**Kick-off: umbrella drone that follows its user**

Our event crews walk guests and presenters across open ground in the rain with both hands full. We build our own field equipment, and want one flying umbrella that keeps itself above a walking person. One machine a year is planned.

**What it must do**
- Stay over the head of a person at walking pace, about 0.5 m above it, with nothing held in the hand.
- Shelter at least 800 mm across at the narrowest point.
- Keep every moving blade at least 450 mm from the centre line over the person.
- Hover for 10 minutes at 355 W on a 14.8 V flight pack, which our field chargers take.
- Measure no more than 1.7 m across in flight, blades included, and weigh no more than 3 kg.
- Stow without tools or loose parts to no more than 1.2 m long.
- Take off from and land on flat ground without a stand.

**Loads and weather**
- Light rain. In a 10 m/s gust the canopy lifts with 60 N, and must stay on the frame.
- Whatever carries the rotors must bear twice full thrust.

**Upkeep**
- Canopies get torn. A replacement must come from ordinary retail stock.
- Our workshop must be able to exchange any damaged part.

This is a middle-priced tool: sound bought components are welcome, but money spent on tooling would never come back.

Our workshop has a lathe, a small mill, a laser cutter, welding gear, desktop printers, sewing machines and an electronics bench. Outside suppliers offer sheet metal, castings, mouldings, powder-bed printing, composites, springs, rubber goods and circuit boards.

Please show the layout, the load cases and a verdict on each target.

---

## Weight, thrust and the two worst pulls

I aimed at 2.2 kg. A tally of the pieces with their leads comes nearer to 2.62 kg, so I size on 26 N. Four rotors of 12 N give 48 N, or 1.8 times that weight.

- **Arm:** twice full thrust, 24 N at 555 mm from the fold, is 13 N·m.
- **Canopy:** 60 N straight up the shaft.

## Where rotors, canopy and person go

| Question | Chosen | Rejected, and why |
|---|---|---|
| Rotor position | Outside the hem, 632 mm from the centre | Under the canopy: a 305 mm disc inside the 480 mm hem line comes within 175 mm of the centre, and the cloth covers its inlet |
| Stowing the arms | Hinged downward | Rigid: the 1,264 mm motor diagonal breaks the 1.2 m limit. Hinged sideways: a flat frame over 600 mm wide lies across the umbrella |
| Canopy | Retail three-fold umbrella, shaft cut short | Own frame and cover: no retail spares |
| Closing it over the hub | Shaft telescopes up by 155 mm | Fixed low shaft: the runner would have to drop to 56 mm above the ground, inside a hub that reaches 79 mm. Fixed high shaft: 369 mm tall in flight instead of 214 mm |
| Finding the person | Depth camera looking down | Satellite beacon: an error of metres, under a canopy 0.45 m in radius |

The blades pass 632 − 152 = 480 mm from the centre. The lifted hem ends about 25 mm short of them in plan, and the gust test must show that the cloth keeps clear. At 0.5 m the camera's 70° view covers 2 × 0.5 × tan 35° = 0.70 m.

## Ten minutes from one pack

Ideal hover power for four 305 mm discs carrying 26 N is about 157 W. About half the motors' power is lost, and the electronics take some 12 W, so I expect 337 W. The pack holds 14.8 V × 4.5 Ah = 67 Wh. With a tenth kept back, that lasts 60 Wh / 337 W = 0.178 h, or 10.7 minutes. Ten-inch propellers on lighter motors would take about 380 W, 25 W too much, and last 9.5 minutes. The twelve-inch ones leave 355 − 337 = 18 W, or about 0.1 kg, for the four cages; a hover test with the cages on must show that this is enough. Their motors need 0.18 × 1.2 = 0.22 N·m peak, which takes a stator 20 mm long instead of 16 mm, and 900 / 1.2² = 625 rpm/V, since at 900 rpm/V full throttle would overload the arm plugs.

| Each rotor | Needed | Available |
|---|---|---|
| Torque in hover | 0.12 N·m (estimate) | 0.17 N·m rated |
| Torque at full thrust | 0.22 N·m | 0.22 N·m peak, in bursts |
| Speed at full thrust | 6,600 rpm | 9,250 rpm unloaded (625 rpm/V) |
| Axial load | 12 N | two 4 × 9 × 4 mm ball bearings |

The propeller sits directly on the motor, so there is no reducer.

## An arm that thrust pushes shut

The arm folds down, so thrust turns it up against a solid stop. A heel behind the pivot lands on a ledge of the hub, about 20 mm from the pivot's axis. The proof moment makes 13 / 0.020 = 650 N there. Beside the 13 mm lead hole, 15 × 5 mm of wall takes it at 9 MPa. The two pins share about 670 N, or 1.7 MPa in cheeks 14 mm thick.

The short heel has a price: 0.1 mm of print error tilts the arm by 0.3°.

The locks carry only the arm's weight, about 1 N·m by estimate. At about 8 mm from the pivot that is 125 N on two plates. Rubber bands swing their 10° noses under the hinge. A spare swing of 25° takes up 11.6 × 0.436 × tan 10° = 0.9 mm of play. Two fingers on the tails release the arm, and a spring clip under the hub holds it folded.

The tube is carbon fibre, 16 × 14 mm. At the hinge's mouth it sees 24 N × 497 mm = 11.9 N·m, or 72 MPa. It weighs 35 g; the same tube in aluminium would weigh 61 g.

## Holding the umbrella down

The inner shaft is bolted to a stem in the tray. The outer one slides over it, and a sprung 3 mm pin locks it in flight. At 60 N the pin bears on the 0.4 mm wall with 60 / (3 × 0.4) = 50 MPa. The pull presses the tray up against the hub, so the tray's screws don't carry it. Two O-rings and a collar steady the shaft above.

## How one machine gets made

No piece can repay a mould or die. Powder printing builds slots, hollow hulls and undercut ribs without supports; the fits are reamed afterwards. Flat and simple pieces stay on a desktop printer.

| Piece | Count | Material | Process |
|---|---|---|---|
| Hub, tray, battery shelf, GPS seat | 1 each | PA12 | powder printed; hub reamed |
| Arm hinge, motor mount | 4 each | PA12 | powder printed, reamed |
| Lock plates | 4 left, 4 right | PA12 | powder printed |
| Pivot pin | 8 | acetal | turned |
| Hub cover, shaft collar | 1 each | PETG | filament printed |
| Power board | 1 | FR4 | etched, assembled, varnished |
| Grip pad | 1 | EPDM rubber | laser cut |
| Closing strap | 1 | polyester cloth | laser cut |

Bought: umbrella, tubes, motors with crosses, propellers, speed controllers, clips, index plunger, camera, computer, flight controller, receivers, battery, straps, plugs, dampers, rubber bands, O-rings, fasteners. The tubes come cut and drilled.

## Leads through folding arms

Supply and signal leads run inside each tube and pass under the pivot bolt, near the fold axis. Each 13 mm bore passes a 5.2 × 10.2 mm plug, so an arm comes off without soldering. The power board has a hole in its middle for the shaft. The satellite receiver and its compass sit on a boom 224 mm out, away from the heavy currents. Battery and controller face each other across the shaft for balance.

## Building and mending it

1. Melt in the inserts; fit lock plates, screws and bands.
2. Bond and dowel each arm, draw its leads through and add the motor.
3. Pin the arms into the hub and check each lock.
4. Fit the power board and plug in the arms from above. Then add the tray with camera and clips, the boom, the O-rings and the cover.
5. Add the controller, collar, radio receiver, shelf and battery.
6. Insert the umbrella, bolt its stem and screw in the plunger. Propellers go on after a test without them.

One bolt and one nut hold an arm's two pins, but its plugs are reached only with the hub's cover off, and all that stands on it. A new umbrella needs its shaft cut and drilled first.

## Verdict on each target

| Target | Verdict |
|---|---|
| Shelter 800 mm | Met: 905 mm, where the arms lift the hem |
| Blades 450 mm from centre | Met: 480 mm |
| Across 1.7 m | Met without cages: 1.57 m over the propellers |
| Mass 3 kg | Met without cages: 2.62 kg by the heavier tally |
| Stowed 1.2 m, no tools or loose parts | Met without cages: about 1.05 m with a blade left along an arm, 0.92 m with the propellers turned nearly crosswise |
| 355 W, 10 minutes | Not shown: about 337 W and 10.7 minutes without cages, but on estimated losses; the draw has to be measured with the cages on |
| 14.8 V pack | Met: 4 cells × 3.7 V = 14.8 V |
| 60 N gust | To be tested: the shaft's lock bears it at 50 MPa, where 304 steel yields at about 205 MPa, but the ribs and the tray's plate are not worked out |
| Twice full thrust | To be tested; worked out at 72 MPa in the tube and 9 MPa in the hub's wall, but not yet for the hinge and the motor mount |
| Following, light rain | To be tested |
| Flat ground, no stand | To be tested: it stands on the mounts' bellies, with the hub's feet 6 mm up, but the rib tips may touch the ground |
| Retail canopy | Met for the unvented one drawn, after cutting and drilling; a vented one has yet to be chosen |
| Workshop exchange of parts | Met; a bonded arm is exchanged whole |
| Middle price | Not costed; the prices of bought and printed pieces must be added up before release |

Weak spots, all of them still open:
- A 60 N gust exceeds the machine's weight and can carry it upward, so safe flight in it is missed. A vented retail canopy must bring that lift well below 26 N, which a test has to show. The flight controller is set to land the machine clear of people once the wind, which it has yet to prove able to judge from its tilt, reaches 5 m/s, where 60 × 0.5² = 15 N leaves the rotors 11 N to steer with.
- The propellers have no guards, so the user must stand clear when arming, and protection of fingers is missed. Each needs a cage that keeps fingers out and draws in for stowing, since rigid round ones would collide between the folded arms; its weight and its folding have to be worked out.
- Full throttle draws 4 × 14.2 = 57 A through a 60 A plug, and 14.2 A through 15 A arm plugs. A fresh pack's higher voltage takes both into their peak ratings. At its 4 × 4.2 = 16.8 V the flight controller must hold the throttle to 14.8 / 16.8 = 88%, a limit that isn't in the model yet.
- The rib tips hang about 2 mm above the ground and touch it if the hub settles toward its feet, which are 6 mm up. Those feet must become more than 4 mm longer, to meet the ground first.

The model below has no cages and an unvented canopy. Both hold up its release, as do the throttle limit, the longer feet, the costing and the tests still to be made. The cages must be sized for the twelve-inch propellers, which reach 1,264 + 305 = 1,569 mm across and leave them 65 mm on each side. Mass, width and stowed length have to be checked again with cages and vented canopy fitted.

design.py (build123d, millimetres) builds the pieces and their assembly, and ends with product, the parts list, where each made piece names the folder of its shop programs. Its other words: bodies: what moves as one, the first standing still; joins: how the copies of a body hold; joints: a tree, each at 0 in the pose drawn; stops: copies that meet at the end of a range; loops: pins that close a linkage; followers: pushed along until they touch; springs: their two ends; cables: drawn only; order: each copy with the way it comes from, and how far; show: about six seconds of the product at work; slings: cloth or cord fast to two bodies; bends: pressed aside as the other moves; yearly: how many are made in a year; spec: the ratings, loads, sizes and flows of such a product; drives: what moves each axis; tools: tool points with their payload; balances: it walks, flies, swims or balances. Part 1 of 3:

FILE: design.py
"""Self-following flying umbrella: a quadcopter with four folding arms under a three-fold umbrella."""
from math import acos, atan2, cos, degrees, hypot, pi, radians, sin, sqrt, tan

from build123d import *


# ---------------------------------------------------------------- main sizes
ARMS = (45, 135, 225, 315)
RIBS = tuple(22.5 + 45 * k for k in range(8))
SIDES = (1, -1)
HUB_Z = 63  # the arm pivots above the floor; heights on the hub count from here
PIVOT_R, MOTOR_R = 77, 632
DROOP = 5  # the locked arms slope down
FOLD = 88
LEAD_IN = 0.5
M2_CLEAR, M25_CLEAR, M3_CLEAR, M3_COARSE, M4_CLEAR = 2.4, 2.9, 3.4, 3.6, 4.5
SMALL_PILOT, BAND_PILOT, PILOT, LOCK_PILOT = 1.7, 2, 2.3, 2.5  # for screws that form their thread
INSERT_D, INSERT_L = 4, 5  # M3 threaded insert

# ---------------------------------------------------------------- hub
HUB_R, HUB_TOP, HUB_BOTTOM = 95, 16, -37
CHEEK_IN, CHEEK_OUT, CHEEK_ROUND = 14, 26, 18
WAIST_R, WAIST_WALL = HUB_R - CHEEK_OUT, 8  # the hollow flanks between the arm stations
WAIST_WEB, WAIST_WEB_Z = 3, (-32, 1)  # they are thinner between their rims
CORES = ((63.5, -27), (67, -12))  # up to the same rim, the root of each cheek is cored out from inside: how far out, and how far down
BACK_IN, BACK_OUT = 54, 59  # the wall behind each hinge
LEDGE_Z, BRIDGE = 4, (5, 64)  # the heel of the hinge bears down on that wall, and a bridge closes the ring behind it
TIE_HOLE_D, TIE_HOLE_PITCH, CHEEK_EDGE = 3, 15, 2
COVER_T, COVER_R = 3, 72
DECK = HUB_TOP - COVER_T
RIB_W, RIB_BOTTOM, BOSS_D, RIB_EYE_D = 8, -16, 26, 17
POST_R, POST_D = 36, 9
POST_XY = POST_R / sqrt(2)
LEAD_Z, LEAD_HOLE, RIB_WINDOW_H = -4, (13, 9), 12
PIN_D, PIN_L, PIN_PLAY = 14, 28, 0.08
SPIGOT_D, SPIGOT_L, SPIGOT_LEAD_IN, PIN_POCKET_D, PIN_POCKET_L = 10, 7, 0.3, 10.5, 10
TRAY_SCREW = (58.5, 20)
PEG_R, PEG_D, PEG_L, PEG_SLOT = 61, 2.8, 3, (4.2, 3.1)  # the tray's pegs stand in radial slots, which centre it however the two prints shrink
SHAFT_D, SHAFT_WALL, SHAFT_PLAY, SHAFT_CHAMFER = 12, 0.4, 0.1, 0.3
GRIP_BORE, GRIP_CORD, GRIP_SEAT_D, GRIP_SEAT_L, GRIP_LEAD_IN = 11.5, 2, 15.2, 4.5, (0.4, 1.2)  # two O-rings, squeezed by a fifth
COLLAR, COLLAR_END_W, COLLAR_SCREW_X = (48, 19, 14), 12, 17
COVER_SLOT, COVER_SLOT_X = (26, 11), 39
BOOM_D, BOOM_BORE, BOOM_L, BOOM_Z, BOOM_FROM = 8, 6, 150, 4, 60
BOOM_BOSS_D, BOOM_BOSS_END, BOOM_PLAY = 15, 78, 0.3
BOOM_BOLTS, BOOM_BOLT_D, BOOM_FLAT, BOOM_TIE_AT = (72, 194), 3.1, 6, 135

# ---------------------------------------------------------------- locks
LOCK_AT, LOCK_SWING = (80, 20), 35
SLOT_X, SLOT_Z = (66, 92), (-27, -15.25)
LOCK_T, LOCK_EYE_R, NOSE_R, NOSE_ANGLE, TAIL_L = 11.3, 5.5, 11.6, 65, 19
WEDGE, WEDGE_SPARE = 10, 25  # slope of the nose, and the swing that it has in hand to take up 0.9 of play
LOCK_SCREW_Z, LOCK_SCREW_L, LOCK_BORE = -31, 22, 3.3
BAND_AT, BAND_SCREW_D, BAND_SCREW_L, BAND_GAP = (90.5, 20.5), 2.5, 8, 2.5
BAND_T, BAND_H = 1.2, 1.6
# The boss on the tail meets the hub's flank when the nose is clear of the hinge.
TAIL_R = WAIST_R - hypot(HUB_R - LOCK_AT[0] + TAIL_L * sin(radians(LOCK_SWING)), HUB_R - LOCK_AT[1] - TAIL_L * cos(radians(LOCK_SWING)))
BAND_RUN = Vector(LOCK_AT[0] - BAND_AT[0], LOCK_AT[1] + TAIL_L - BAND_AT[1])

# ---------------------------------------------------------------- arm; lengths run along the tube from the pivot
HINGE_W, HINGE_R, HINGE_BLOCK, HINGE_BLEND, HINGE_END = 27, 16, 22, 44, 58
HINGE_FACE_D, HINGE_PLAY = 20, 0.3
HINGE_FACE = CHEEK_IN - HINGE_PLAY
PIN_BOLT_AT = HINGE_FACE + PIN_L - PIN_POCKET_L
BACK_GAP = PIVOT_R - BACK_OUT
HEEL, HEEL_BEVEL = PIVOT_R - BACK_IN - 0.5, 3
FOLD_LUG_X, FOLD_LUG_W = (20, 28), 8
TUBE_D, TUBE_BORE, TUBE_FROM, TUBE_L, TUBE_PLAY = 16, 14, 25, 480, 0.2  # the play is the room for the epoxy
SOCKET_D, LEAD_BORE = 25, 13
DOWELS, DOWEL_D, DOWEL_HOLE, DOWEL_L = (49, 492), 2, 2.05, 6  # one, bonded through the side of each socket and the tube's near wall, keeps the motor upright
SLEEVE_FROM, SLEEVE_OUT = 470, 23
HULL_WALL, HULL_ROOM, CRADLE = 2.2, (510, 570), (1.5, 3)  # the hull is hollow beyond the tube, with a cradle across it
# The motor mount's hull: length, width, underside and top from the tube's axis, and how full the underside is (2 is round).
HULL = ((SLEEVE_FROM, SLEEVE_OUT, -11.5, 11.5, 2), (480, SLEEVE_OUT, -11.5, 11.5, 2), (490, SLEEVE_OUT, -11.5, 11.5, 2), (500, SLEEVE_OUT, -12, 11.5, 2.1), (510, SLEEVE_OUT, -13.5, 11.5, 2.4),
        (520, SLEEVE_OUT, -15.5, 11.5, 2.8), (530, SLEEVE_OUT, -17.5, 12, 3.2), (540, SLEEVE_OUT, -16.5, 13.5, 3.2), (550, SLEEVE_OUT, -11.5, 14.5, 3), (560, 22, -4.5, 15.5, 2.6),
        (570, 19, 2.5, 16, 2.3), (580, 13, 10, 17.5, 2), (587, 7, 16.5, 19, 2))
PAD_Z, PAD_T, PAD_W, PAD_X = 32, 4, 42, (-23, 32)
CROSS_T, CROSS_XY, CROSS_ARM_W, CROSS_HUB_D = 2, 16, 9, 24
MOTOR_HOLES = ((8, 45), (9.5, 135), (8, 225), (9.5, 315))  # the 16 x 19 mm motor cross
ESC, ESC_AT, ESC_Z, ESC_PLAY = (27, 13, 5), 514, -7, 0.6  # the speed controller lies in the hull
PHASE_X, PHASE_D, PHASE_PITCH, PHASE_SLOT, BULLET_D, BULLET_L, BULLET_Z = -29, 2.4, 3.8, (11.5, 4.5), 3.2, 10, -3.5
TIED_ARMS, TIE_AT, WRAP_AT, WRAP_W, WRAP_T = (ARMS[0], ARMS[3]), 432, 394, 36, 1
CLIP_AT, CLIP_W, CLIP_T, CLIP_BORE, CLIP_MOUTH, CLIP_LIP = 50, 12, 0.9, 24.6, 22, 3.5  # a spring clip takes the socket of each folded arm
CLIP_BACK, CLIP_BASE, CLIP_SEAT, CLIP_POST = 16.5, 12, 0.6, 8
CLIP_POST_L, CLIP_FOOT = 19, 2  # each clip's post runs on below it and the camera's lens, as a foot on which the hub settles
GUSSET_R, GUSSET_H, GUSSET_W = (20, 52), 11, 4  # a gusset backs each foot against a skid
MOTOR_D, MOTOR_H, MOTOR_BASE_H, MOTOR_SHAFT_D = 28, 36, 4.5, 4
STACK_Z, STACK_H, STACK_D, TEETH, MAGNETS = 8.5, 20, 22, 12, 14
BEARING_D, BEARING_H, BEARING_Z = 9, 4, (1.5, 26)  # 684
PROP_SEAT, PROP_HUB_D, PROP_HUB_H, PROP_STUD_D, PROP_STUD_L = 46, 13, 8, 5, 20  # M5 propeller adapter
PROP_D, PROP_PITCH = 305, 140
BLADE = ((4, 8, 5), (14, 13, 3.6), (36, 27, 3), (62, 33, 2.6), (96, 29, 2.1), (127, 19, 1.6), (144, 12, 1.1), (PROP_D / 2, 5, 0.9))  # radius, chord, thickness
BLADE_STEEPEST = 28

# ---------------------------------------------------------------- electrics
BOARD_W, BOARD_T, BOARD_CORNER, BOARD_HOLE_D, BOARD_SCREW_D, STANDOFF_L = 80, 1.6, 10, 16, 3.2, 12
BOARD_TOP = RIB_BOTTOM - STANDOFF_L
BOARD_Z = BOARD_TOP - BOARD_T
ARM_SOCKET, ARM_SOCKET_PITCH, ARM_PIN_D, ARM_BASE, ARM_NOSE, ARM_PLUG_H = (11.5, 32), 5, 1.8, (5.2, 10.2, 4), (3.8, 8.8, 6), 10  # XT30
MAIN_PADS_Y, MAIN_PITCH, MAIN_PIN_D, MAIN_LEAD_D, MAIN_RISER_X = 31, 7.2, 4.5, 3.8, 48.5
MAIN_BODY, MAIN_NOSE, MAIN_FLANGE, MAIN_SCREW_PITCH = (15.5, 8, 16), (13, 6, 7), (27, 2.5), 21  # XT60, and the flange of its panel socket
MAIN_X, MAIN_Z = 80, 24
GH_PITCH, GH_T, GH_L = 1.25, 4.15, 5.7  # JST GH plugs
FIVE_VOLT_X = 33
TRAY_T, TRAY_R = 3, 63
TRAY_Z = HUB_BOTTOM - TRAY_T
CUP_D, CUP_H, CUP_PLAY, CUP_LUG, CUP_FLAT = 20, 14, 0.4, (13, 17), 9
STEM_D, STEM_L, STEM_FLAT, STEM_BOLT_D = 10, 20, 4, 3.2  # the inner shaft is bolted to a stem in the cup
PLUNGER_Z, PLUNGER_THREAD, PLUNGER_PIN, PLUNGER_TIP, PLUNGER_STROKE, PLUNGER_INSERT_L = TRAY_Z - CUP_LUG[0] / 2, 6, 3, 3, 4, 8  # M6 index plunger
PLUNGER_NOSE, PLUNGER_HEX, PLUNGER_KNOB = 10, (8, 4), (11, 9)
SHELF, SHELF_Z, SHELF_POST_D, SHELF_FLOOR, BRACKET, BRACKET_T = (114, 50, 3), 29, 10, 4, (27, 30), 5
BRACKET_POST = (62, 17)  # the post beside the battery's socket takes the push and pull of the plug
BATTERY, GRIP_PAD, GRIP_T = (138, 46, 27), (106, 42), 1
BATTERY_Z = SHELF_Z + SHELF[2] + GRIP_T
STRAP_X, STRAP_W, STRAP_T = 42, 20, 1
BALANCE_PLUG, BALANCE_Y, BALANCE_LEAD_L, BALANCE_LEAD_D = (7.5, 15, 4), 14, 8, 3  # JST XH, 5 ways
CAMERA_W, CAMERA_T, CAMERA_HOLES, CAMERA_Y, CAMERA_POST = 38, 1.6, 34, -47, 3.5
CAMERA_Z = TRAY_Z - CAMERA_POST
DAMPER_D, DAMPER_H, DAMPER_PITCH = 8, 10, 32
CARRIER, CARRIER_FLOOR = (102, 52, 17), 5
CARRIER_Y, CARRIER_Z = -POST_XY - DAMPER_PITCH / 2, HUB_TOP + DAMPER_H
BATTERY_Y = -CARRIER_Y  # the battery balances the carrier
PORT_Z, PORT_DEPTH, RADIO_PORT_X, MOTOR_PORTS_X, GPS_PORT_Y = 8, 3.5, 27, (39, 45), 14
COMPUTER, COMPUTER_HOLES, COMPUTER_X, COMPUTER_SLOT = (55, 40, 1.6), (48, 33), -21, 3  # Raspberry Pi CM4
AUTOPILOT, AUTOPILOT_X, AUTOPILOT_SCREW = (32, 39, 14), 30, (12.5, 16)
RECEIVER, RECEIVER_Y, TAPE_T, TAPE_D = (36, 22, 10), 40, 1, 20
AERIAL_D, AERIAL_L, AERIAL_SPLAY = 1.6, 50, 30
GPS_D, GPS_H, GPS_X, GPS_LEAD_D = 50, 14, 224, 4
SEAT_D, SEAT_Z, SEAT_T, SEAT_SLEEVE, SEAT_GRIP, LAMP_X = 42, 12, 3, 14, 24, 15

# ---------------------------------------------------------------- umbrella; points are (radius, height) in a rib's plane
# An ordinary three-fold umbrella, bought whole: its telescopic shaft is cut short, and drilled for the plunger and the stem's bolt.
# It flies with the shaft pushed together. Drawn out to its stop, the shaft lifts the ribs clear of hub and battery; the umbrella then closes on its frame, and its strap holds it shut.
# Its cover is sewn smaller than the frame, so that it stays taut and keeps both wires of each rib in tension; it is drawn as it then stands.
SHAFT_Z, CROWN_Z = (12, 199), 211  # 30 of shaft stay below the closed runner for the hand
INNER_D, INNER_TOP, SHAFT_TRAVEL = 11.1, 193, 155  # drawn out, the two tubes overlap by 26
DIMPLE_Z, DIMPLE_W, DIMPLE_R, GROOVE_W, GROOVE_R = (23, 27), 2, 4.9, 2.2, 4.7  # the outer tube's dimple runs in the inner tube's groove, and stops at its end
BALL_D, BALL_Z, BALL_HOLE_D, BALL_POCKET_D, BALL_POCKET_END, PLUG_L = 4, 188, 3, 4.2, 3.8, 10  # a sprung ball holds the shaft drawn out
BALL_Y = (BALL_D - SHAFT_D) / 2 + SHAFT_WALL
BALL_RISE = (BALL_D - sqrt(BALL_D**2 - BALL_HOLE_D**2)) / 2
RING_R, RING_WIRE, NOTCH_Z, RUNNER_Z = 13, 1, 202, 153
CROWN_D, CROWN_H, SLEEVE_D, RUNNER_FOOT, RUNNER_TRAVEL, RUNNER_LIFT = 33, 10, 16, 139, 97, 1
NOTCH_RIVET_Z = 195
CAP_D, CAP_H, CAP_STEM_D, CAP_STEM = 24, 3, 5, 8
STRETCHER, STRETCHER_L, STRETCHER_SLOPE = (5, 7), 158, 12
STRETCHER_WEB, STRETCHER_ENDS, TOP_LINK_AT = 4.8, (2.5, 3.2), 70
TOP_LINK, TOP_LINK_END, CHANNEL_WALL = (4.2, 4), 2.2, 0.25
MIDDLE_L, MIDDLE_SLOPE, MIDDLE_D, MIDDLE_WALL, MIDDLE_RISE = 238, -14.5, 3, 0.4, 7
OUTER_L, OUTER_SLOPE, OUTER_D, OUTER_RISE = 168, -46.5, 2, 5.5
SHORT_CRANK, ROOT_TAIL, TAIL_ANGLE = 28, 27, 178  # open, the short wire pulls on a lever of 12
LONG_CRANK, LONG_DROP, ELBOW_CRANK, ELBOW_ANGLE, CRANK_R = 20, 10, 19.5, 156, 2.2  # and the long wire on one of 10
JOINT_D, JOINT_GRIP, JOINT_EYE_R, ROOT_W, ROOT_GRIP, KNEE_NECK, ELBOW_NECK = 5, 12, 2.6, 4.1, 6, 28, 6
TIP_L, TIP_D, TIP_PROUD = 18, 5, 7
RIVET_D, SHORT_D, LONG_D, SHORT_BEND, LONG_BEND, WIRE_TAIL, PIN_HOLE_PLAY = 2, 1.6, 1.2, 1.7, 1.3, 4, 0.1
RIVET_HOLE, SHORT_HOLE, LONG_HOLE, RING_HOLE = (round(d + PIN_HOLE_PLAY, 1) for d in (RIVET_D, SHORT_D, LONG_D, RING_WIRE))
CATCH_WIRE, CATCH_BEND, CATCH_FOOT, CATCH_RAMP, CATCH_NOSE, CATCH_END, CATCH_SWING = 1.5, 2.3, 76, 118, 10, 4, 4
CATCH_SLOT_W, CATCH_SLOT_Z = 1.9, (116, 141)
CATCH_X = SHAFT_D / 2 - SHAFT_WALL - CATCH_WIRE / 2
CLOTH_T, CLOTH_GAP, CLOTH_FROM, CLOTH_FLAT, CLOTH_SHOULDER = 0.15, 3.2, 5, 14, 15
CLOTH_BENDS, HOLLOW_BENDS = (20, 120, 20), (20, 500, 300)  # over a rib, and midway between two, where the cloth draws in
SEAM_W, HEM_W, WELT = 4, 8, 0.2
HEM_LIFT = 42  # along the cloth, where an arm passes under it


def toward(angle, length=1):
    return Vector(cos(radians(angle)), sin(radians(angle))) * length


def slope(v):
    return degrees(atan2(v.Y, v.X))


def meet(p, from_p, q, from_q, side):
    """The pin that lies at given distances from two others."""
    span = (q - p).length
    return p + toward(slope(q - p) + side * degrees(acos((from_p**2 + span**2 - from_q**2) / (2 * from_p * span))), from_p)


NOTCH_PIN, RUNNER_PIN = Vector(RING_R, NOTCH_Z), Vector(RING_R, RUNNER_Z)
LINK_PIN = RUNNER_PIN + toward(STRETCHER_SLOPE, TOP_LINK_AT)
ROOT_PIN = RUNNER_PIN + toward(STRETCHER_SLOPE, STRETCHER_L)
KNEE_PIN = ROOT_PIN + toward(MIDDLE_SLOPE, MIDDLE_L)
TOP_LINK_L, TOP_LINK_SLOPE = (LINK_PIN - NOTCH_PIN).length, slope(LINK_PIN - NOTCH_PIN)
SHORT_WIRE = (LINK_PIN - toward(TOP_LINK_SLOPE, SHORT_CRANK), ROOT_PIN + toward(MIDDLE_SLOPE + TAIL_ANGLE, ROOT_TAIL))
LONG_WIRE = (ROOT_PIN - toward(STRETCHER_SLOPE, LONG_CRANK) + toward(STRETCHER_SLOPE - 90, LONG_DROP), KNEE_PIN + toward(MIDDLE_SLOPE + ELBOW_ANGLE, ELBOW_CRANK))
SHORT_WIRE_L, LONG_WIRE_L = ((b - a).length for a, b in (SHORT_WIRE, LONG_WIRE))
MIDDLE_RIB_L = MIDDLE_L + ROOT_GRIP - KNEE_NECK
OUTER_RIB_L = OUTER_L + TIP_PROUD - TIP_L + JOINT_GRIP - ELBOW_NECK


def rib_angles(travel):
    """With the runner that far down: the angle between stretcher and middle rib, and that of the elbow's crank on the middle rib."""
    runner = RUNNER_PIN - Vector(0, travel)
    link = meet(NOTCH_PIN, TOP_LINK_L, runner, TOP_LINK_AT, 1)
    stretcher = slope(link - runner)
    root = runner + toward(stretcher, STRETCHER_L)
    tail = meet(root, ROOT_TAIL, link + (NOTCH_PIN - link).normalized() * SHORT_CRANK, SHORT_WIRE_L, -1)
    middle = slope(tail - root) - TAIL_ANGLE
    knee = root + toward(middle, MIDDLE_L)
    crank = meet(knee, ELBOW_CRANK, root - toward(stretcher, LONG_CRANK) + toward(stretcher - 90, LONG_DROP), LONG_WIRE_L, -1)
    return (middle + 180 - stretcher) % 360, (slope(crank - knee) - middle) % 360


def cloth_line():
    """The corners of the cloth's underside along a rib, from the crown to the hem."""
    shoulder = ROOT_PIN + toward(MIDDLE_SLOPE + 90, MIDDLE_RISE + CLOTH_GAP) - toward(MIDDLE_SLOPE, CLOTH_SHOULDER)
    hem = KNEE_PIN + toward(OUTER_SLOPE + 90, OUTER_RISE + CLOTH_GAP) + toward(OUTER_SLOPE, OUTER_L)
    middle, outer = toward(MIDDLE_SLOPE), toward(OUTER_SLOPE)
    knee = shoulder + middle * ((hem - shoulder).cross(outer).Z / middle.cross(outer).Z)
    return [Vector(CLOTH_FROM, CROWN_Z), Vector(CLOTH_FLAT, CROWN_Z), shoulder, knee, hem]


# ---------------------------------------------------------------- shared planes and outlines
UP = (Align.CENTER, Align.CENTER, Align.MIN)
DOWN = (Align.CENTER, Align.CENTER, Align.MAX)
TRAY_SCREWS = [toward(a, TRAY_SCREW[0]) + toward(a + 90, s * TRAY_SCREW[1]) for a in ARMS for s in SIDES]
POSTS = [toward(a, POST_R) for a in ARMS]
ARM_SOCKETS = [Vector(s * ARM_SOCKET[0], t * ARM_SOCKET[1]) for s, t in ((1, 1), (-1, 1), (-1, -1), (1, -1))]
DAMPERS = [Vector(s * POST_XY, CARRIER_Y + t * DAMPER_PITCH / 2) for t in SIDES for s in SIDES]
SHELF_POSTS = [*[-p for p in DAMPERS], Vector(BRACKET_POST)]
CAMERA_SCREWS = [Vector(s * CAMERA_HOLES / 2, CAMERA_Y + t * CAMERA_HOLES / 2) for t in SIDES for s in SIDES]
CROSS_SCREWS = [Vector(s * CROSS_XY, t * CROSS_XY) for t in SIDES for s in SIDES]
MOTOR_SCREWS = [toward(a, r) for r, a in MOTOR_HOLES]
COMPUTER_SCREWS = [Vector(s * COMPUTER_HOLES[0] / 2, t * COMPUTER_HOLES[1] / 2) for t in SIDES for s in SIDES]
AUTOPILOT_SCREWS = [Vector(s * AUTOPILOT_SCREW[0], -s * AUTOPILOT_SCREW[1]) for s in SIDES]
MOUNT_PIVOT = Vector(PIVOT_R - MOTOR_R, 0, HUB_Z - PAD_Z)  # the arm's pivot, seen from the motor mount


def level(z):
    return Plane.XY.offset(z)


def upright(angle):
    """The upright plane through the centre at that angle: x runs outward, y up."""
    return Plane(origin=(0, 0, 0), x_dir=toward(angle), z_dir=toward(angle - 90))


def across_tube(length, pivot=Vector()):
    """The plane square to an arm's tube at that length from its pivot: x runs sideways, y up."""
    way = Vector(cos(radians(DROOP)), 0, -sin(radians(DROOP)))
    return Plane(origin=pivot + way * length, x_dir=(0, 1, 0), z_dir=way)


def wedge(side, pivot):
    """The sloping face on which a lock's nose meets the hinge, placed from the foot of the lock's pivot."""
    turn = degrees(acos((LOCK_AT[1] - HINGE_W / 2) / NOSE_R)) - 90
    edge, rise = toward(side * turn, NOSE_R), toward(side * (turn + 90), tan(radians(WEDGE)))
    return Plane(origin=pivot + edge + Vector(0, 0, -HINGE_R - SLOT_Z[0]), z_dir=Vector(0, 0, 1) - rise)


def hub_outline(reach, back=BACK_OUT):
    """Four arm stations out to that radius, with hollow flanks between them."""
    with BuildSketch() as outline:
        Rectangle(2 * reach, 2 * reach, rotation=ARMS[0])
        with PolarLocations(HUB_R * sqrt(2), 4):
            Circle(WAIST_R, mode=Mode.SUBTRACT)
        with PolarLocations(back, 4, ARMS[0]):
            Rectangle(HUB_R, 2 * CHEEK_IN, align=(Align.MIN, Align.CENTER), mode=Mode.SUBTRACT)
    return outline.sketch


def tube_socket(mouth, seat, dowel, pivot=Vector()):
    """What a socket loses to take the tube: bore, lead-in and the dowel's hole."""
    r = (TUBE_D + TUBE_PLAY) / 2
    with BuildPart() as cut:
        with Locations(across_tube(mouth, pivot) if seat > mouth else across_tube(mouth, pivot).reverse()):
            Cylinder(r, abs(seat - mouth), align=UP)
            Cone(r + LEAD_IN, r, LEAD_IN, align=UP)
            with Locations((0, 0, abs(seat - mouth))):  # the drill's point, on which the tube stops
                Cone(r, LEAD_BORE / 2, (r - LEAD_BORE / 2) / tan(radians(59)), align=UP)
        with Locations(across_tube(dowel, pivot)):
            Cylinder(DOWEL_HOLE / 2, SOCKET_D, rotation=(0, 90, 0), align=UP)
    return cut.part


def clip_seat(angle):
    """Where an arm's clip stands on the tray: x runs along the folded tube, z toward it."""
    return Rot(0, 0, angle) * Pos(PIVOT_R, 0, 0) * Rot(0, DROOP + FOLD, 0) * Pos(CLIP_AT, 0, -CLIP_BACK)


def hull_section(length, width, under, top, full, wall=0):
    """One section of the motor mount, or of the room inside its wall: an ellipse above, and fuller below."""
    points = []
    for angle in range(0, 360, 15):
        way, power = toward(angle + 90), full if 90 < angle < 270 else 2
        way /= (abs(way.X) ** power + abs(way.Y) ** power) ** (1 / power)
        points.append((way.X * (width / 2 - wall), (top + under) / 2 + way.Y * ((top - under) / 2 - wall)))
    with BuildSketch() as section:
        with BuildLine():
            Spline(*points, periodic=True)
        make_face()
    return across_tube(length, MOUNT_PIVOT) * section.sketch


def boom_bolt_seat():
    """What a socket of the boom loses to its upright bolt: the hole, and a flat for head and nut."""
    with BuildPart() as cut:
        Cylinder(BOOM_BOLT_D / 2, 2 * BOOM_FLAT)
        with Locations(*[(0, 0, s * (BOOM_FLAT + 2)) for s in SIDES]):
            Cylinder(4.5, 4)
    return cut.part


def gh_plug_size(ways):
    return GH_PITCH * (ways + 1), GH_T


# The carrier's sockets by the number of their ways; z points out of the mouth, x along the row.
BACK_PORTS = {2: [s * x for s in SIDES for x in MOTOR_PORTS_X], 3: [RADIO_PORT_X], 6: [s * FIVE_VOLT_X for s in SIDES]}
PORTS = {ways: [Plane(origin=(x, CARRIER[1] / 2 - PORT_DEPTH, PORT_Z), x_dir=(0, 0, 1), z_dir=(0, 1, 0)) for x in row] for ways, row in BACK_PORTS.items()}
PORTS[10] = [Plane(origin=(PORT_DEPTH - CARRIER[0] / 2, GPS_PORT_Y, PORT_Z), x_dir=(0, -1, 0), z_dir=(-1, 0, 0))]


# ---------------------------------------------------------------- hub and locks
def make_hub():
    """A ring of four arm stations, with ribs to the boss that grips the umbrella's shaft."""
    with BuildPart() as hub:
        with BuildSketch(level(HUB_BOTTOM)) as outline:
            add(hub_outline(HUB_R))
            fillet([v for v in outline.vertices() if hypot(v.X, v.Y) > HUB_R], CHEEK_EDGE)
        extrude(amount=HUB_TOP - HUB_BOTTOM)
        for a in ARMS:  # round the ends of the cheeks
            with BuildSketch(upright(a).offset(-CHEEK_OUT - 10)):
                with Locations((HUB_R - CHEEK_ROUND, HUB_TOP - CHEEK_ROUND)):
                    Rectangle(2 * CHEEK_ROUND, 2 * CHEEK_ROUND, align=Align.MIN)
                    Circle(CHEEK_ROUND + 0.1, mode=Mode.SUBTRACT)
                with Locations((HUB_R, HUB_BOTTOM)):
                    Rectangle(2, 2, rotation=45)
            extrude(amount=2 * (CHEEK_OUT + 10), mode=Mode.SUBTRACT)
        with BuildSketch(level(DECK)):  # seat of the cover
            Rectangle(2 * COVER_R, 2 * COVER_R, rotation=ARMS[0])
        extrude(amount=COVER_T, mode=Mode.SUBTRACT)
        for wall, (low, high) in ((WAIST_WALL, (HUB_BOTTOM, HUB_TOP)), (WAIST_WEB, WAIST_WEB_Z)):
            with BuildSketch(level(low)) as room:
                Rectangle(2 * BACK_IN, 2 * BACK_IN, rotation=ARMS[0])
                with PolarLocations(HUB_R * sqrt(2), 4):
                    Circle(WAIST_R + wall, mode=Mode.SUBTRACT)
                fillet(room.vertices(), 3)
            extrude(amount=high - low, mode=Mode.SUBTRACT)
        for reach, floor in CORES:
            with BuildSketch(level(floor)) as cores:
                with PolarLocations(reach, 4, ARMS[0]), Locations(*[(0, s * (CHEEK_IN + WAIST_WEB + CHEEK_OUT / 2)) for s in SIDES]):
                    Rectangle(reach - BACK_IN + WAIST_WALL, CHEEK_OUT, align=(Align.MAX, Align.CENTER))
                with PolarLocations(HUB_R * sqrt(2), 4):
                    Circle(WAIST_R + WAIST_WEB, mode=Mode.SUBTRACT)
                fillet([v for v in cores.vertices() if hypot(v.X, v.Y) > reach], 2)
            extrude(amount=WAIST_WEB_Z[1] - floor, mode=Mode.SUBTRACT)
        with BuildSketch(level(RIB_BOTTOM)):  # ribs from the boss to each hinge
            for a in ARMS[:2]:
                Rectangle(2 * BACK_IN + 2, RIB_W, rotation=a)
        extrude(amount=DECK - RIB_BOTTOM)
        for a in ARMS:  # the way of the arm's leads
            with BuildSketch(upright(a)):
                with Locations(((POST_R + BACK_IN) / 2, LEAD_Z)):
                    RectangleRounded(BACK_IN - POST_R, RIB_WINDOW_H, 1)
                with Locations(((BOSS_D - POST_D) / 4 + POST_R / 2, (DECK + RIB_BOTTOM) / 2)):  # lightening hole
                    Circle(RIB_EYE_D / 2)
            extrude(amount=RIB_W / 2, both=True, mode=Mode.SUBTRACT)
            with BuildSketch(upright(a + 90).offset(BACK_IN - 2)):
                with Locations((0, LEAD_Z)):
                    SlotOverall(*LEAD_HOLE)
            extrude(amount=BACK_OUT - BACK_IN + 2, mode=Mode.SUBTRACT)
        with BuildSketch(level(LEAD_Z + RIB_WINDOW_H / 2)):  # bridges
            with PolarLocations(BACK_IN - BRIDGE[0], 4, ARMS[0]):
                Rectangle(BRIDGE[0] + 1, BRIDGE[1], align=(Align.MIN, Align.CENTER))
        extrude(amount=DECK - LEAD_Z - RIB_WINDOW_H / 2)
        with BuildSketch(level(LEDGE_Z)):  # ledges of the heels
            with PolarLocations(BACK_IN, 4, ARMS[0]):
                Rectangle(BACK_OUT - BACK_IN + 1, 2 * CHEEK_IN, align=(Align.MIN, Align.CENTER))
        extrude(amount=HUB_TOP, mode=Mode.SUBTRACT)
        with BuildSketch(Plane.YZ.offset(BACK_IN)):  # tie holes in the flank
            with Locations((0, BOOM_Z)), GridLocations(TIE_HOLE_PITCH, 0, 2, 1):
                Circle(TIE_HOLE_D / 2)
        extrude(amount=2 * WAIST_WALL, mode=Mode.SUBTRACT)
        with BuildSketch(level(RIB_BOTTOM)):
            Circle(BOSS_D / 2)
            with Locations(*POSTS):
                Circle(POST_D / 2)
        extrude(amount=DECK - RIB_BOTTOM)
        with BuildSketch(level(DECK)):  # lugs for the collar's screws
            SlotCenterToCenter(2 * COLLAR_SCREW_X, POST_D)
        extrude(amount=-12)
        with Locations(level(DECK)):
            CounterBoreHole((SHAFT_D + SHAFT_PLAY) / 2, GRIP_SEAT_D / 2, GRIP_SEAT_L, DECK - RIB_BOTTOM)
            Cone(GRIP_SEAT_D / 2, GRIP_SEAT_D / 2 + GRIP_LEAD_IN[0], GRIP_LEAD_IN[1], align=DOWN, mode=Mode.SUBTRACT)
            with Locations(*[(s * COLLAR_SCREW_X, 0) for s in SIDES]):
                Hole(PILOT / 2, 12)
            with Locations(*DAMPERS, *SHELF_POSTS):
                Hole(INSERT_D / 2, INSERT_L + 2)
        with Locations(level(DECK - GRIP_SEAT_L)):
            Cone(SHAFT_D / 2, SHAFT_D / 2 + LEAD_IN, LEAD_IN, align=DOWN, mode=Mode.SUBTRACT)
        with Locations(level(RIB_BOTTOM)), Locations(*POSTS):
            Cylinder(INSERT_D / 2, INSERT_L + 2, align=UP, mode=Mode.SUBTRACT)
        for a in ARMS:  # pivot bores and lock slots
            with BuildSketch(upright(a)):
                with Locations((PIVOT_R, 0)):
                    Circle(PIN_D / 2)
                with Locations((SLOT_X[0], SLOT_Z[0])):
                    Rectangle(SLOT_X[1] - SLOT_X[0], SLOT_Z[1] - SLOT_Z[0], align=Align.MIN)
            extrude(amount=CHEEK_OUT + 10, both=True, mode=Mode.SUBTRACT)
        with Locations(level(HUB_BOTTOM)):
            with PolarLocations(0, 4, ARMS[0]):
                with Locations(*[(LOCK_AT[0], s * LOCK_AT[1]) for s in SIDES]):
                    Cylinder(3, LOCK_SCREW_Z - HUB_BOTTOM, align=UP, mode=Mode.SUBTRACT)
                    Cylinder(LOCK_BORE / 2, SLOT_Z[0] - HUB_BOTTOM, align=UP, mode=Mode.SUBTRACT)
                    Cylinder(LOCK_PILOT / 2, LOCK_SCREW_Z + LOCK_SCREW_L + 0.75 - HUB_BOTTOM, align=UP, mode=Mode.SUBTRACT)
                with Locations(*[(BAND_AT[0], s * BAND_AT[1]) for s in SIDES]):
                    Cylinder(BAND_PILOT / 2, BAND_SCREW_L - 1, align=UP, mode=Mode.SUBTRACT)
            with Locations(*TRAY_SCREWS):
                Cylinder(PILOT / 2, 8, align=UP, mode=Mode.SUBTRACT)
        for grow, depth, taper in ((0, PEG_L + 1, 0), (2 * LEAD_IN, LEAD_IN, 45)):  # slots of the tray's pegs, and their lead-ins
            with BuildSketch(level(HUB_BOTTOM)):
                with PolarLocations(PEG_R, 4):
                    SlotOverall(PEG_SLOT[0] + grow, PEG_SLOT[1] + grow)
            extrude(amount=depth, taper=taper, mode=Mode.SUBTRACT)
        with Locations(Location((-BOOM_BOSS_END, 0, BOOM_Z), (0, 90, 0))):  # socket of the boom
            Cone(BOOM_BOSS_D / 2 - 1, BOOM_BOSS_D / 2, BOOM_BOSS_END - BOOM_FROM, align=UP)
            Cylinder((BOOM_D + BOOM_PLAY) / 2, BOOM_BOSS_END - BOOM_FROM, align=UP, mode=Mode.SUBTRACT)
            Cone(BOOM_D / 2 + LEAD_IN, BOOM_D / 2, LEAD_IN, align=UP, mode=Mode.SUBTRACT)
        with Locations((-BOOM_BOLTS[0], 0, BOOM_Z)):
            add(boom_bolt_seat(), mode=Mode.SUBTRACT)
    return hub.part


def make_hub_cover():
    with BuildPart() as cover:
        with BuildSketch():
            add(hub_outline(COVER_R - 0.2, PIVOT_R - HEEL + HEEL_BEVEL - 1))
            Circle(SHAFT_D / 2 + 0.3, mode=Mode.SUBTRACT)
            with Locations(*[(s * COVER_SLOT_X, 0) for s in SIDES]):
                RectangleRounded(*COVER_SLOT, 3, mode=Mode.SUBTRACT)
            with Locations(*DAMPERS, *SHELF_POSTS, *[(s * COLLAR_SCREW_X, 0) for s in SIDES]):
                Circle(M3_CLEAR / 2, mode=Mode.SUBTRACT)
        extrude(amount=COVER_T)
    return cover.part


def make_shaft_collar():
    with BuildPart() as collar:
        with BuildSketch() as outline:
            half = [(COLLAR[0] / 2, -COLLAR_END_W / 2), (COLLAR[0] / 2, COLLAR_END_W / 2), (SHAFT_D / 2, COLLAR[1] / 2), (-SHAFT_D / 2, COLLAR[1] / 2)]
            Polygon(*half, *[(-x, -y) for x, y in half], align=None)
            fillet(outline.vertices(), 2)
        extrude(amount=COLLAR[2])
        with Locations(level(COLLAR[2])):
            CounterSinkHole(SHAFT_D / 2 + 0.2, SHAFT_D / 2 + 0.8, counter_sink_angle=90)
            with Locations(*[(s * COLLAR_SCREW_X, 0) for s in SIDES]):
                Hole(M3_CLEAR / 2)
    return collar.part


def make_tray():
    """Closes the hub, and carries the camera and the clips of the folded arms, whose posts guard the lens. The umbrella's shaft stands in its cup, which holds the plunger"""
    floor, axis = SHAFT_Z[0] - HUB_Z - TRAY_Z, PLUNGER_Z - TRAY_Z
    with BuildPart() as tray:
        with BuildSketch():
            add(hub_outline(TRAY_R))
            with Locations((0, CAMERA_Y)):
                RectangleRounded(CAMERA_W + 3, CAMERA_W + 3, 3.5)
            with Locations((CAMERA_W / 2 - 2, CAMERA_Y)):  # room for the camera's supply socket
                RectangleRounded(11, 11, 1, mode=Mode.SUBTRACT)
            with Locations(*TRAY_SCREWS):
                Circle(M3_COARSE / 2, mode=Mode.SUBTRACT)
            with Locations((0, CUP_LUG[1] + 3)):  # room for the fingers at the plunger's knob
                RectangleRounded(30, 24, 6, align=(Align.CENTER, Align.MIN), mode=Mode.SUBTRACT)
            with Locations((-5, CAMERA_Y + 5)):  # air for the power board
                SlotOverall(22, 9, mode=Mode.SUBTRACT)
            with GridLocations(80, 12, 2, 3):
                SlotOverall(28, 8, mode=Mode.SUBTRACT)
        extrude(amount=TRAY_T)
        with Locations(level(TRAY_T)), PolarLocations(PEG_R, 4):
            Cylinder(PEG_D / 2, PEG_L, align=UP)
        chamfer(tray.edges().group_by(Axis.Z)[-1], LEAD_IN)
        Cylinder(CUP_D / 2, CUP_H, align=DOWN)
        chamfer(tray.edges().group_by(Axis.Z)[0], 1)
        Box(CUP_LUG[0], CUP_LUG[1], CUP_LUG[0], align=(Align.CENTER, Align.MIN, Align.MAX))
        with Locations(level(TRAY_T)):
            CounterSinkHole((SHAFT_D + CUP_PLAY) / 2, SHAFT_D / 2 + 2 * LEAD_IN, TRAY_T - floor, 90)
        with Locations(Location((0, CUP_LUG[1], axis), (-90, 0, 0))):
            CounterBoreHole((PLUNGER_THREAD + 0.4) / 2, (PLUNGER_THREAD + 1) / 2, PLUNGER_INSERT_L + 1, CUP_LUG[1] - SHAFT_D / 4)
        with BuildPart() as stem:  # stem of the inner shaft, with a flat for its groove
            with Locations(level(floor)):
                Cylinder(STEM_D / 2, STEM_L, align=UP)
            chamfer(stem.edges().group_by(Axis.Z)[-1], 1.5)
            split(bisect_by=Plane.YZ.offset(-STEM_FLAT))
        with Locations(Location((0, STEM_D / 2, axis), (-90, 0, 0))):  # room for the plunger's tip
            Hole(PLUNGER_PIN / 2 + 0.3, STEM_D / 2 - PLUNGER_TIP + 0.5)
        with Locations(*[Location((s * CUP_D / 2, 0, axis), (0, 90 * s, 0)) for s in SIDES]):
            CounterBoreHole(M3_CLEAR / 2, 4, CUP_D / 2 - CUP_FLAT, CUP_D / 2)
        with Locations((0, -(SHAFT_D + STEM_D) / 4, floor)):  # drain
            Cylinder(1.5, CUP_H, align=DOWN, mode=Mode.SUBTRACT)
        for a in ARMS:  # posts of the clips, each with a channel that keeps its clip from turning
            with BuildSketch(upright(a)):
                with Locations((PIVOT_R, -TRAY_Z)), Locations(Rot(0, 0, -DROOP - FOLD)), Locations((CLIP_AT, -CLIP_BACK)):
                    with Locations((CLIP_W / 2 + CLIP_FOOT, CLIP_SEAT)):
                        Rectangle(CLIP_POST_L, CLIP_POST + CLIP_SEAT, align=Align.MAX)
                    Rectangle(CLIP_W + 0.3, CLIP_SEAT, align=(Align.CENTER, Align.MIN), mode=Mode.SUBTRACT)
            extrude(amount=CLIP_BASE / 2, both=True)
            with BuildSketch(upright(a)):
                Polygon((GUSSET_R[0], 0), (GUSSET_R[1], -GUSSET_H), (GUSSET_R[1], 0), align=None)
            extrude(amount=GUSSET_W / 2, both=True)
            with Locations(Pos(0, 0, -TRAY_Z) * clip_seat(a)):
                Hole(SMALL_PILOT / 2, CLIP_POST + 1)
        with Locations(*CAMERA_SCREWS):
            Cylinder(2.75, CAMERA_POST, align=DOWN)
            Cylinder(SMALL_PILOT / 2, 2 * CAMERA_POST, mode=Mode.SUBTRACT)
    return tray.part


def make_battery_shelf():
    """Stands on the cover, out of the ground's reach and open all round for the straps; its bracket holds the battery's socket"""
    under, axis = SHELF_Z - HUB_TOP, MAIN_Z - HUB_TOP
    with BuildPart() as shelf:
        with BuildSketch(level(under)) as outline:
            with Locations((0, BATTERY_Y)):
                Rectangle(*SHELF[:2])
            Polygon((MAIN_X - BRACKET[0], -BRACKET[1] / 2), (MAIN_X, -BRACKET[1] / 2), (MAIN_X, BRACKET[1] / 2), (SHELF[0] / 2, BATTERY_Y), (MAIN_X - BRACKET[0], BATTERY_Y), align=None)
            fillet([v for v in outline.vertices() if v.X < 0 or v.Y > BATTERY_Y + 1], 3)
            with Locations((0, BATTERY_Y)):
                with GridLocations(2 * STRAP_X, BATTERY[1] + 4, 2, 2):  # notches for the straps
                    Rectangle(STRAP_W + 2, 4, mode=Mode.SUBTRACT)
                with GridLocations(2 * STRAP_X, 0, 2, 1):
                    RectangleRounded(STRAP_W - 2, BATTERY[1] - 14, 3, mode=Mode.SUBTRACT)
                RectangleRounded(2 * POST_XY - 14, BATTERY[1] - 14, 3, mode=Mode.SUBTRACT)
        extrude(amount=SHELF[2])
        with Locations(*SHELF_POSTS):
            Cylinder(SHELF_POST_D / 2, under, align=UP)
        with Locations(level(under + SHELF[2])), Locations(*SHELF_POSTS):
            CounterBoreHole(M3_CLEAR / 2, 3.1, under + SHELF[2] - SHELF_FLOOR)
        with BuildSketch(Plane.YZ.offset(MAIN_X)):
            with Locations((0, axis)):
                Rectangle(BRACKET[1], 2 * (under - axis))
                with GridLocations(MAIN_SCREW_PITCH, 0, 2, 1):
                    Circle(SMALL_PILOT / 2, mode=Mode.SUBTRACT)
            with Locations((0, axis + MAIN_BODY[1] / 2 + 0.3)):
                Rectangle(MAIN_BODY[0] + 0.6, under, align=(Align.CENTER, Align.MAX), mode=Mode.SUBTRACT)
        extrude(amount=-BRACKET_T)
    return shelf.part


def lock_plate(side):
    tip = toward(-NOSE_ANGLE, NOSE_R)
    shoulder = [toward(WEDGE_SPARE, SLOT_X[1] - LOCK_AT[0]) + toward(WEDGE_SPARE + 90, y) for y in (7, 2)]  # meets the slot's end if no arm is fitted
    with BuildPart() as plate:
        with BuildSketch():
            with BuildLine():
                Polyline(tip, toward(-90 - LOCK_SWING, LOCK_EYE_R), (-TAIL_R + 0.5, 0), (-TAIL_R + 0.5, TAIL_L), (2, TAIL_L + 2), *shoulder, (NOSE_R, 0))
                RadiusArc((NOSE_R, 0), tip, NOSE_R)
            make_face()
            Circle(LOCK_EYE_R)
        extrude(amount=LOCK_T)
        split(bisect_by=wedge(1, Vector()), keep=Keep.BOTTOM)
        with Locations((0, TAIL_L, HUB_BOTTOM - SLOT_Z[0])):  # finger boss, which takes the band's screw
            Cylinder(TAIL_R, LOCK_T + SLOT_Z[0] - HUB_BOTTOM, align=UP)
            Cylinder(BAND_PILOT / 2, BAND_SCREW_L - 1, align=UP, mode=Mode.SUBTRACT)
        Cylinder(LOCK_BORE / 2, LOCK_T, align=UP, mode=Mode.SUBTRACT)
        if side < 0:
            mirror(about=Plane.XZ, mode=Mode.REPLACE)
    return plate.part


def make_left_lock_plate():
    return lock_plate(1)


def make_right_lock_plate():
    return lock_plate(-1)


# ---------------------------------------------------------------- arm
def make_arm_hinge():
    with BuildPart() as hinge:
        with BuildSketch(Plane.XZ):
            Polygon((0, -HINGE_R), (HINGE_BLOCK, -HINGE_R), (HINGE_BLOCK, DECK), (HEEL_BEVEL - HEEL, DECK), (-HEEL, LEDGE_Z + HEEL_BEVEL), (-HEEL, LEDGE_Z), (0, LEDGE_Z), align=None)
            Circle(HINGE_R)
            with Locations((0, DECK)):
                Rectangle(2 * HINGE_R, HINGE_R, align=(Align.CENTER, Align.MIN), mode=Mode.SUBTRACT)
        extrude(amount=HINGE_W / 2, both=True)
        with BuildSketch(Plane.YZ.offset(HINGE_BLOCK)):
            with Locations((0, (DECK - HINGE_R) / 2)):
                Rectangle(HINGE_W, DECK + HINGE_R)
        with BuildSketch(across_tube(HINGE_BLEND)):
            with BuildLine():
                for a in ARMS:
                    CenterArc((0, 0), SOCKET_D / 2, a, 90)
            make_face()
        loft(ruled=True)
        with BuildSketch(across_tube(HINGE_BLEND)):
            Circle(SOCKET_D / 2)
        extrude(amount=HINGE_END - HINGE_BLEND)
        with BuildSketch(Plane.XZ):  # the lug that meets the hub when the arm is folded
            lug = [(x, -(BACK_GAP + x * cos(radians(FOLD))) / sin(radians(FOLD))) for x in FOLD_LUG_X]
            Polygon((FOLD_LUG_X[0] - 4, 4 - HINGE_R), *lug, (FOLD_LUG_X[1] + 5, 3 - HINGE_R), align=None)
        extrude(amount=FOLD_LUG_W / 2, both=True)
        for s in SIDES:  # seats of the locks' noses
            with BuildPart() as seat:
                with Locations((2, s * (HINGE_W / 2 - 3), 1 - HINGE_R)):
                    Box(NOSE_R, 6, 3, align=(Align.MIN, Align.CENTER, Align.MAX))
                split(bisect_by=wedge(s, Vector(LOCK_AT[0] - PIVOT_R, s * LOCK_AT[1], SLOT_Z[0])))
        Cylinder(HINGE_FACE_D / 2, 2 * HINGE_FACE, rotation=(90, 0, 0))  # thrust faces
        add(tube_socket(HINGE_END, TUBE_FROM, DOWELS[0]), mode=Mode.SUBTRACT)
        with BuildSketch(across_tube(0)):  # the way of the leads, open below and behind
            Circle(LEAD_BORE / 2)
        extrude(amount=TUBE_FROM, mode=Mode.SUBTRACT)
        with BuildSketch(Plane.XZ):
            Polygon((-BACK_GAP, 3), (-BACK_GAP, -BACK_GAP), (12, -BACK_GAP), (12, -3), (4, 3), align=None)
        extrude(amount=LEAD_BORE / 2 - 0.5, both=True, mode=Mode.SUBTRACT)
        with Locations(*[Location((0, s * HINGE_FACE, 0), (-90 * s, 0, 0)) for s in SIDES]):
            CounterSinkHole(SPIGOT_D / 2, SPIGOT_D / 2 + SPIGOT_LEAD_IN, HINGE_FACE, 90)
    return hinge.part


def make_pivot_pin():
    """The bolt draws its shoulder onto the hinge, and its journal turns in the hub."""
    with BuildPart() as pin:
        Cylinder((PIN_D - PIN_PLAY) / 2, PIN_L, align=UP)
        chamfer(pin.edges().filter_by(GeomType.CIRCLE), LEAD_IN)
        Cylinder((SPIGOT_D - PIN_PLAY) / 2, SPIGOT_L, align=DOWN)
        chamfer(pin.edges().group_by(Axis.Z)[0], LEAD_IN)
        with Locations(level(PIN_L)):
            CounterBoreHole(M4_CLEAR / 2, PIN_POCKET_D / 2, PIN_POCKET_L)
    return pin.part


def make_arm_tube():
    """Carbon fibre, which the shop doesn't cut: it is bought to length, with both dowel holes drilled in one jig"""
    with BuildPart() as tube:
        with BuildSketch(Plane.YZ):
            Circle(TUBE_D / 2)
            Circle(TUBE_BORE / 2, mode=Mode.SUBTRACT)
        extrude(amount=TUBE_L)
        with Locations(*[(at - TUBE_FROM, 0, 0) for at in DOWELS]):
            Cylinder(DOWEL_HOLE / 2, TUBE_D, rotation=(-90, 0, 0), align=UP, mode=Mode.SUBTRACT)
    return tube.part

def make_motor_mount():
    """One hull: the sleeve on the tube swells to a shallow belly, on which the machine lands, and tapers up to the nose of the motor's pad."""
    with BuildPart() as mount:
        loft([hull_section(*row) for row in HULL])
        split(bisect_by=level(-PAD_Z))  # sole
        with BuildPart(mode=Mode.SUBTRACT):
            loft([hull_section(*row, HULL_WALL) for row in HULL if HULL_ROOM[0] <= row[0] <= HULL_ROOM[1]])
            split(bisect_by=level(HULL_WALL - PAD_Z))
            with Locations(across_tube(HULL_ROOM[0], MOUNT_PIVOT)), Locations((0, ESC_Z - CRADLE[0], -1)):  # cradle of the speed controller
                Box(SLEEVE_OUT, sum(CRADLE), ESC_AT + ESC[0] - HULL_ROOM[0] + 1, align=(Align.CENTER, Align.MIN, Align.MIN), mode=Mode.SUBTRACT)
        with BuildSketch() as pad:
            with Locations((PAD_X[0], 0)):
                Rectangle(PAD_X[1] - PAD_X[0], PAD_W, align=(Align.MIN, Align.CENTER))
            fillet(pad.vertices().group_by(Axis.X)[-1], PAD_W / 2 - 3)
            fillet(pad.vertices().group_by(Axis.X)[0], 5)
        extrude(amount=-PAD_T)
        add(tube_socket(SLEEVE_FROM, TUBE_FROM + TUBE_L, DOWELS[1], MOUNT_PIVOT), mode=Mode.SUBTRACT)
        with BuildSketch(across_tube(TUBE_FROM + TUBE_L, MOUNT_PIVOT)):  # the way of the leads
            Circle(LEAD_BORE / 2)
        extrude(amount=ESC_AT + 1 - TUBE_FROM - TUBE_L, mode=Mode.SUBTRACT)
        with BuildSketch(across_tube(ESC_AT, MOUNT_PIVOT)):  # the speed controller slides in under the nose, where its cooling air and the rain leave
            with Locations((0, ESC_Z)):
                RectangleRounded(ESC[1] + ESC_PLAY, ESC[2] + ESC_PLAY, 0.8, align=(Align.CENTER, Align.MIN))
        extrude(amount=HULL[-1][0] - ESC_AT, mode=Mode.SUBTRACT)
        with BuildSketch():
            with Locations((PHASE_X, 0)):
                SlotOverall(*PHASE_SLOT, rotation=90)
        extrude(amount=BULLET_Z - BULLET_L, mode=Mode.SUBTRACT)
        with Locations(*CROSS_SCREWS):
            Cylinder(M3_CLEAR / 2, PAD_T, align=DOWN, mode=Mode.SUBTRACT)
        with Locations(*MOTOR_SCREWS):  # room for the heads of the motor's screws
            Cylinder(3.1, 2, align=DOWN, mode=Mode.SUBTRACT)
        Cylinder(1.5, 2 * PAD_T, align=DOWN, mode=Mode.SUBTRACT)  # drains of the pad and of the belly
        with Locations((PHASE_X + 5, 0, -PAD_Z)):
            Cylinder(2, 2 * HULL_WALL, align=UP, mode=Mode.SUBTRACT)
    return mount.part


def make_arm_clip():
    """Its jaws close round the socket of the folded arm, and hold it against about twice its weight"""
    r, centre = CLIP_BORE / 2, Vector(0, CLIP_BACK)
    mouth = centre + toward(degrees(acos(CLIP_MOUTH / CLIP_BORE)), r)
    root = centre + toward(-degrees(acos((CLIP_BASE / 2 + 1) / r)), r)
    with BuildPart() as clip:
        with BuildSketch(Plane.YZ):
            with BuildLine():
                Polyline((0, CLIP_T), (CLIP_BASE / 2 - 1, CLIP_T), root)
                RadiusArc(root, mouth, -r)
                Line(mouth, mouth + toward(55, CLIP_LIP))
                offset(amount=CLIP_T, side=Side.RIGHT, closed=True)
            make_face()
            mirror(about=Plane.YZ)
        extrude(amount=CLIP_W / 2, both=True)
        Cylinder(M2_CLEAR / 2, CLIP_T, align=UP, mode=Mode.SUBTRACT)
    return clip.part


def make_motor_cross():
    with BuildPart() as cross:
        with BuildSketch():
            Circle(CROSS_HUB_D / 2)
            for a in ARMS[:2]:
                SlotCenterToCenter(2 * sqrt(2) * CROSS_XY, CROSS_ARM_W, rotation=a)
            Circle(MOTOR_SHAFT_D, mode=Mode.SUBTRACT)
            with Locations(*CROSS_SCREWS, *MOTOR_SCREWS):
                Circle(M3_CLEAR / 2, mode=Mode.SUBTRACT)
        extrude(amount=CROSS_T)
    return cross.part


def make_motor_stator():
    with BuildPart() as stator:
        Cylinder(MOTOR_D / 2, MOTOR_BASE_H, align=UP)
        chamfer(stator.edges().group_by(Axis.Z)[0], 1.5)
        Cylinder(BEARING_D / 2 + 1.5, BEARING_Z[1] + BEARING_H, align=UP)
        with BuildSketch(level(STACK_Z)):
            Circle(STACK_D / 2)
            Circle(STACK_D / 2 - 1, mode=Mode.SUBTRACT)
            with PolarLocations(STACK_D / 2, TEETH, 180 / TEETH):
                Rectangle(3, 1.2, mode=Mode.SUBTRACT)
            with PolarLocations(STACK_D / 2 - 3, TEETH):
                Rectangle(5, 1.6)
        extrude(amount=STACK_H)
        Hole(BEARING_D / 2 - 0.7)
        with Locations((0, 0, BEARING_Z[0] + BEARING_H)):
            Cylinder(BEARING_D / 2, 2 * BEARING_H, align=DOWN, mode=Mode.SUBTRACT)
        with Locations((0, 0, BEARING_Z[1])):
            Cylinder(BEARING_D / 2, BEARING_H, align=UP, mode=Mode.SUBTRACT)
        with Locations(*MOTOR_SCREWS):
            Cylinder(1.5, MOTOR_BASE_H, align=UP, mode=Mode.SUBTRACT)
    return stator.part


def make_motor_winding():
    with BuildPart() as winding:
        with BuildSketch(Plane.YZ.offset(BEARING_D / 2 + 2.4)):
            with Locations((0, STACK_Z + STACK_H / 2)):
                RectangleRounded(3.4, STACK_H + 3, 1.5)
                Rectangle(1.6, STACK_H, mode=Mode.SUBTRACT)
        coil = extrude(amount=2.8, mode=Mode.PRIVATE)
        with PolarLocations(0, TEETH):
            add(coil)
        with BuildSketch(level(STACK_Z - 2)):  # the links between the coils
            Circle(STACK_D / 2 - 2)
            Circle(STACK_D / 2 - 3.5, mode=Mode.SUBTRACT)
        extrude(amount=1)
    return winding.part


def make_motor_bearing():
    with BuildPart() as bearing:
        Cylinder(BEARING_D / 2, BEARING_H, align=UP)
        Hole(MOTOR_SHAFT_D / 2)
    return bearing.part


def make_motor_rotor():
    """Bell with its magnets, shaft, clip and propeller adapter."""
    top, shaft, r = BEARING_Z[1] + BEARING_H, MOTOR_SHAFT_D / 2 - 0.01, MOTOR_D / 2
    with BuildPart() as rotor:
        with BuildSketch(Plane.XZ):
            Polygon((0, 0.3), (3, 0.3), (3, BEARING_Z[0] - 0.05), (shaft, BEARING_Z[0] - 0.05), (shaft, top + 0.05), (2.8, top + 0.05), (2.8, top + 2),
                    (r - 1, top + 2), (r - 1, MOTOR_BASE_H + 1), (r, MOTOR_BASE_H + 1), (r, MOTOR_H - 2), (r - 2, MOTOR_H), (9.5, MOTOR_H), (9.5, MOTOR_H + 2.5),
                    (5.5, MOTOR_H + 3), (5.5, PROP_SEAT), (PROP_STUD_D / 2, PROP_SEAT), (PROP_STUD_D / 2, PROP_SEAT + PROP_STUD_L), (0, PROP_SEAT + PROP_STUD_L), align=None)
        revolve()
        with BuildSketch(level(STACK_Z)):
            with PolarLocations(STACK_D / 2 + 0.3, MAGNETS):
                Rectangle(1.9, 4, align=(Align.MIN, Align.CENTER))
        extrude(amount=STACK_H)
        with Locations(level(MOTOR_H)):
            with PolarLocations(11, 8):  # cooling holes
                Cylinder(1.25, 5, align=DOWN, mode=Mode.SUBTRACT)
            with PolarLocations(7.6, 4, 45):  # heads of the adapter's screws
                Cylinder(1.7, 4.5, align=UP)
    return rotor.part


def propeller(hand):
    with BuildPart() as prop:
        for radius, chord, thick in BLADE:
            with BuildSketch(Plane.YZ.offset(radius)):
                with Locations((0, PROP_HUB_H / 2)):
                    Ellipse(chord / 2, thick / 2, rotation=-min(degrees(atan2(PROP_PITCH, 2 * pi * radius)), BLADE_STEEPEST))
        blade = loft()
        add(blade, rotation=(0, 0, 180))
        Cylinder(PROP_HUB_D / 2, PROP_HUB_H, align=UP)
        Hole(PROP_STUD_D / 2 + 0.05)
        if hand < 0:
            mirror(about=Plane.XZ, mode=Mode.REPLACE)
    return prop.part


def make_left_propeller():
    return propeller(1)


def make_right_propeller():
    return propeller(-1)


def make_speed_controller():
    with BuildPart() as esc:
        Box(*ESC, align=UP)
        fillet(esc.edges().filter_by(Axis.X), 0.8)
    return esc.part


def make_cable_tie():
    with BuildPart() as tie:
        with BuildSketch(Plane.YZ):
            Circle(TUBE_D / 2 + 1)
            with Locations((0, TUBE_D / 2 + 2)):
                Rectangle(5, 5)
            Circle(TUBE_D / 2, mode=Mode.SUBTRACT)
        extrude(amount=2.4, both=True)
        with BuildSketch(Plane.XZ):
            with BuildLine():
                RadiusArc((-1, TUBE_D / 2 + 4), (6, TUBE_D / 2 + 16), 14)
            trace(line_width=1.2)
        extrude(amount=2, both=True)
    return tie.part


def make_closing_strap():
    with BuildPart() as strap:
        with BuildSketch(Plane.YZ):
            Circle(TUBE_D / 2 + WRAP_T)
            Circle(TUBE_D / 2, mode=Mode.SUBTRACT)
        extrude(amount=WRAP_W)
    return strap.part


# ---------------------------------------------------------------- electrics
def make_power_board():
    with BuildPart() as board:
        with BuildSketch() as outline:
            Rectangle(BOARD_W, BOARD_W)
            chamfer(outline.vertices(), BOARD_CORNER)
            Circle(BOARD_HOLE_D / 2, mode=Mode.SUBTRACT)
            with Locations(*POSTS):
                Circle(BOARD_SCREW_D / 2, mode=Mode.SUBTRACT)
            with Locations(*[(s * MAIN_PITCH / 2, MAIN_PADS_Y) for s in SIDES]):
                Circle(MAIN_PIN_D / 2, mode=Mode.SUBTRACT)
            with Locations(*ARM_SOCKETS), GridLocations(0, ARM_SOCKET_PITCH, 1, 2):
                Circle(ARM_PIN_D / 2, mode=Mode.SUBTRACT)
        extrude(amount=BOARD_T)
    return board.part


def cornered(width, height):
    """The outline of an XT60 plug, bevelled at its minus pole."""
    with BuildSketch() as outline:
        Rectangle(width, height)
        chamfer(outline.vertices().group_by(Axis.X)[-1], 2)
    return outline.sketch


def make_battery_socket():
    with BuildPart() as socket:
        with BuildSketch():
            RectangleRounded(MAIN_FLANGE[0], MAIN_BODY[1], 2)
            with GridLocations(MAIN_SCREW_PITCH, 0, 2, 1):
                Circle(M2_CLEAR / 2, mode=Mode.SUBTRACT)
        extrude(amount=MAIN_FLANGE[1])
        extrude(cornered(*MAIN_BODY[:2]), MAIN_FLANGE[1] - MAIN_BODY[2])
        extrude(level(MAIN_FLANGE[1]) * cornered(*MAIN_NOSE[:2]), -MAIN_NOSE[2], mode=Mode.SUBTRACT)
    return socket.part


def make_battery_plug():
    with BuildPart() as plug:
        extrude(cornered(*MAIN_BODY[:2]), MAIN_BODY[2])
        extrude(cornered(MAIN_NOSE[0] + 0.04, MAIN_NOSE[1] + 0.04), -MAIN_NOSE[2])
    return plug.part


def gh_plug(ways):
    width, thick = gh_plug_size(ways)
    with BuildPart() as plug:
        Box(width + 0.04, thick + 0.04, GH_L, align=UP)
        with Locations((0, thick / 2, GH_L)):  # thumb latch
            Box(width / 2, 1.2, GH_L - PORT_DEPTH - 0.3, align=DOWN)
    return plug.part


def keyed(width, length):
    """The outline of an XT30 plug, round at its minus pole."""
    with BuildSketch() as outline:
        Rectangle(width, length)
        fillet(outline.vertices().group_by(Axis.Y)[-1], width / 2 - 0.1)
    return outline.sketch


def make_arm_socket():
    with BuildPart() as socket:
        extrude(keyed(*ARM_BASE[:2]), ARM_BASE[2])
        extrude(keyed(*ARM_NOSE[:2]), ARM_BASE[2] + ARM_NOSE[2])
    return socket.part
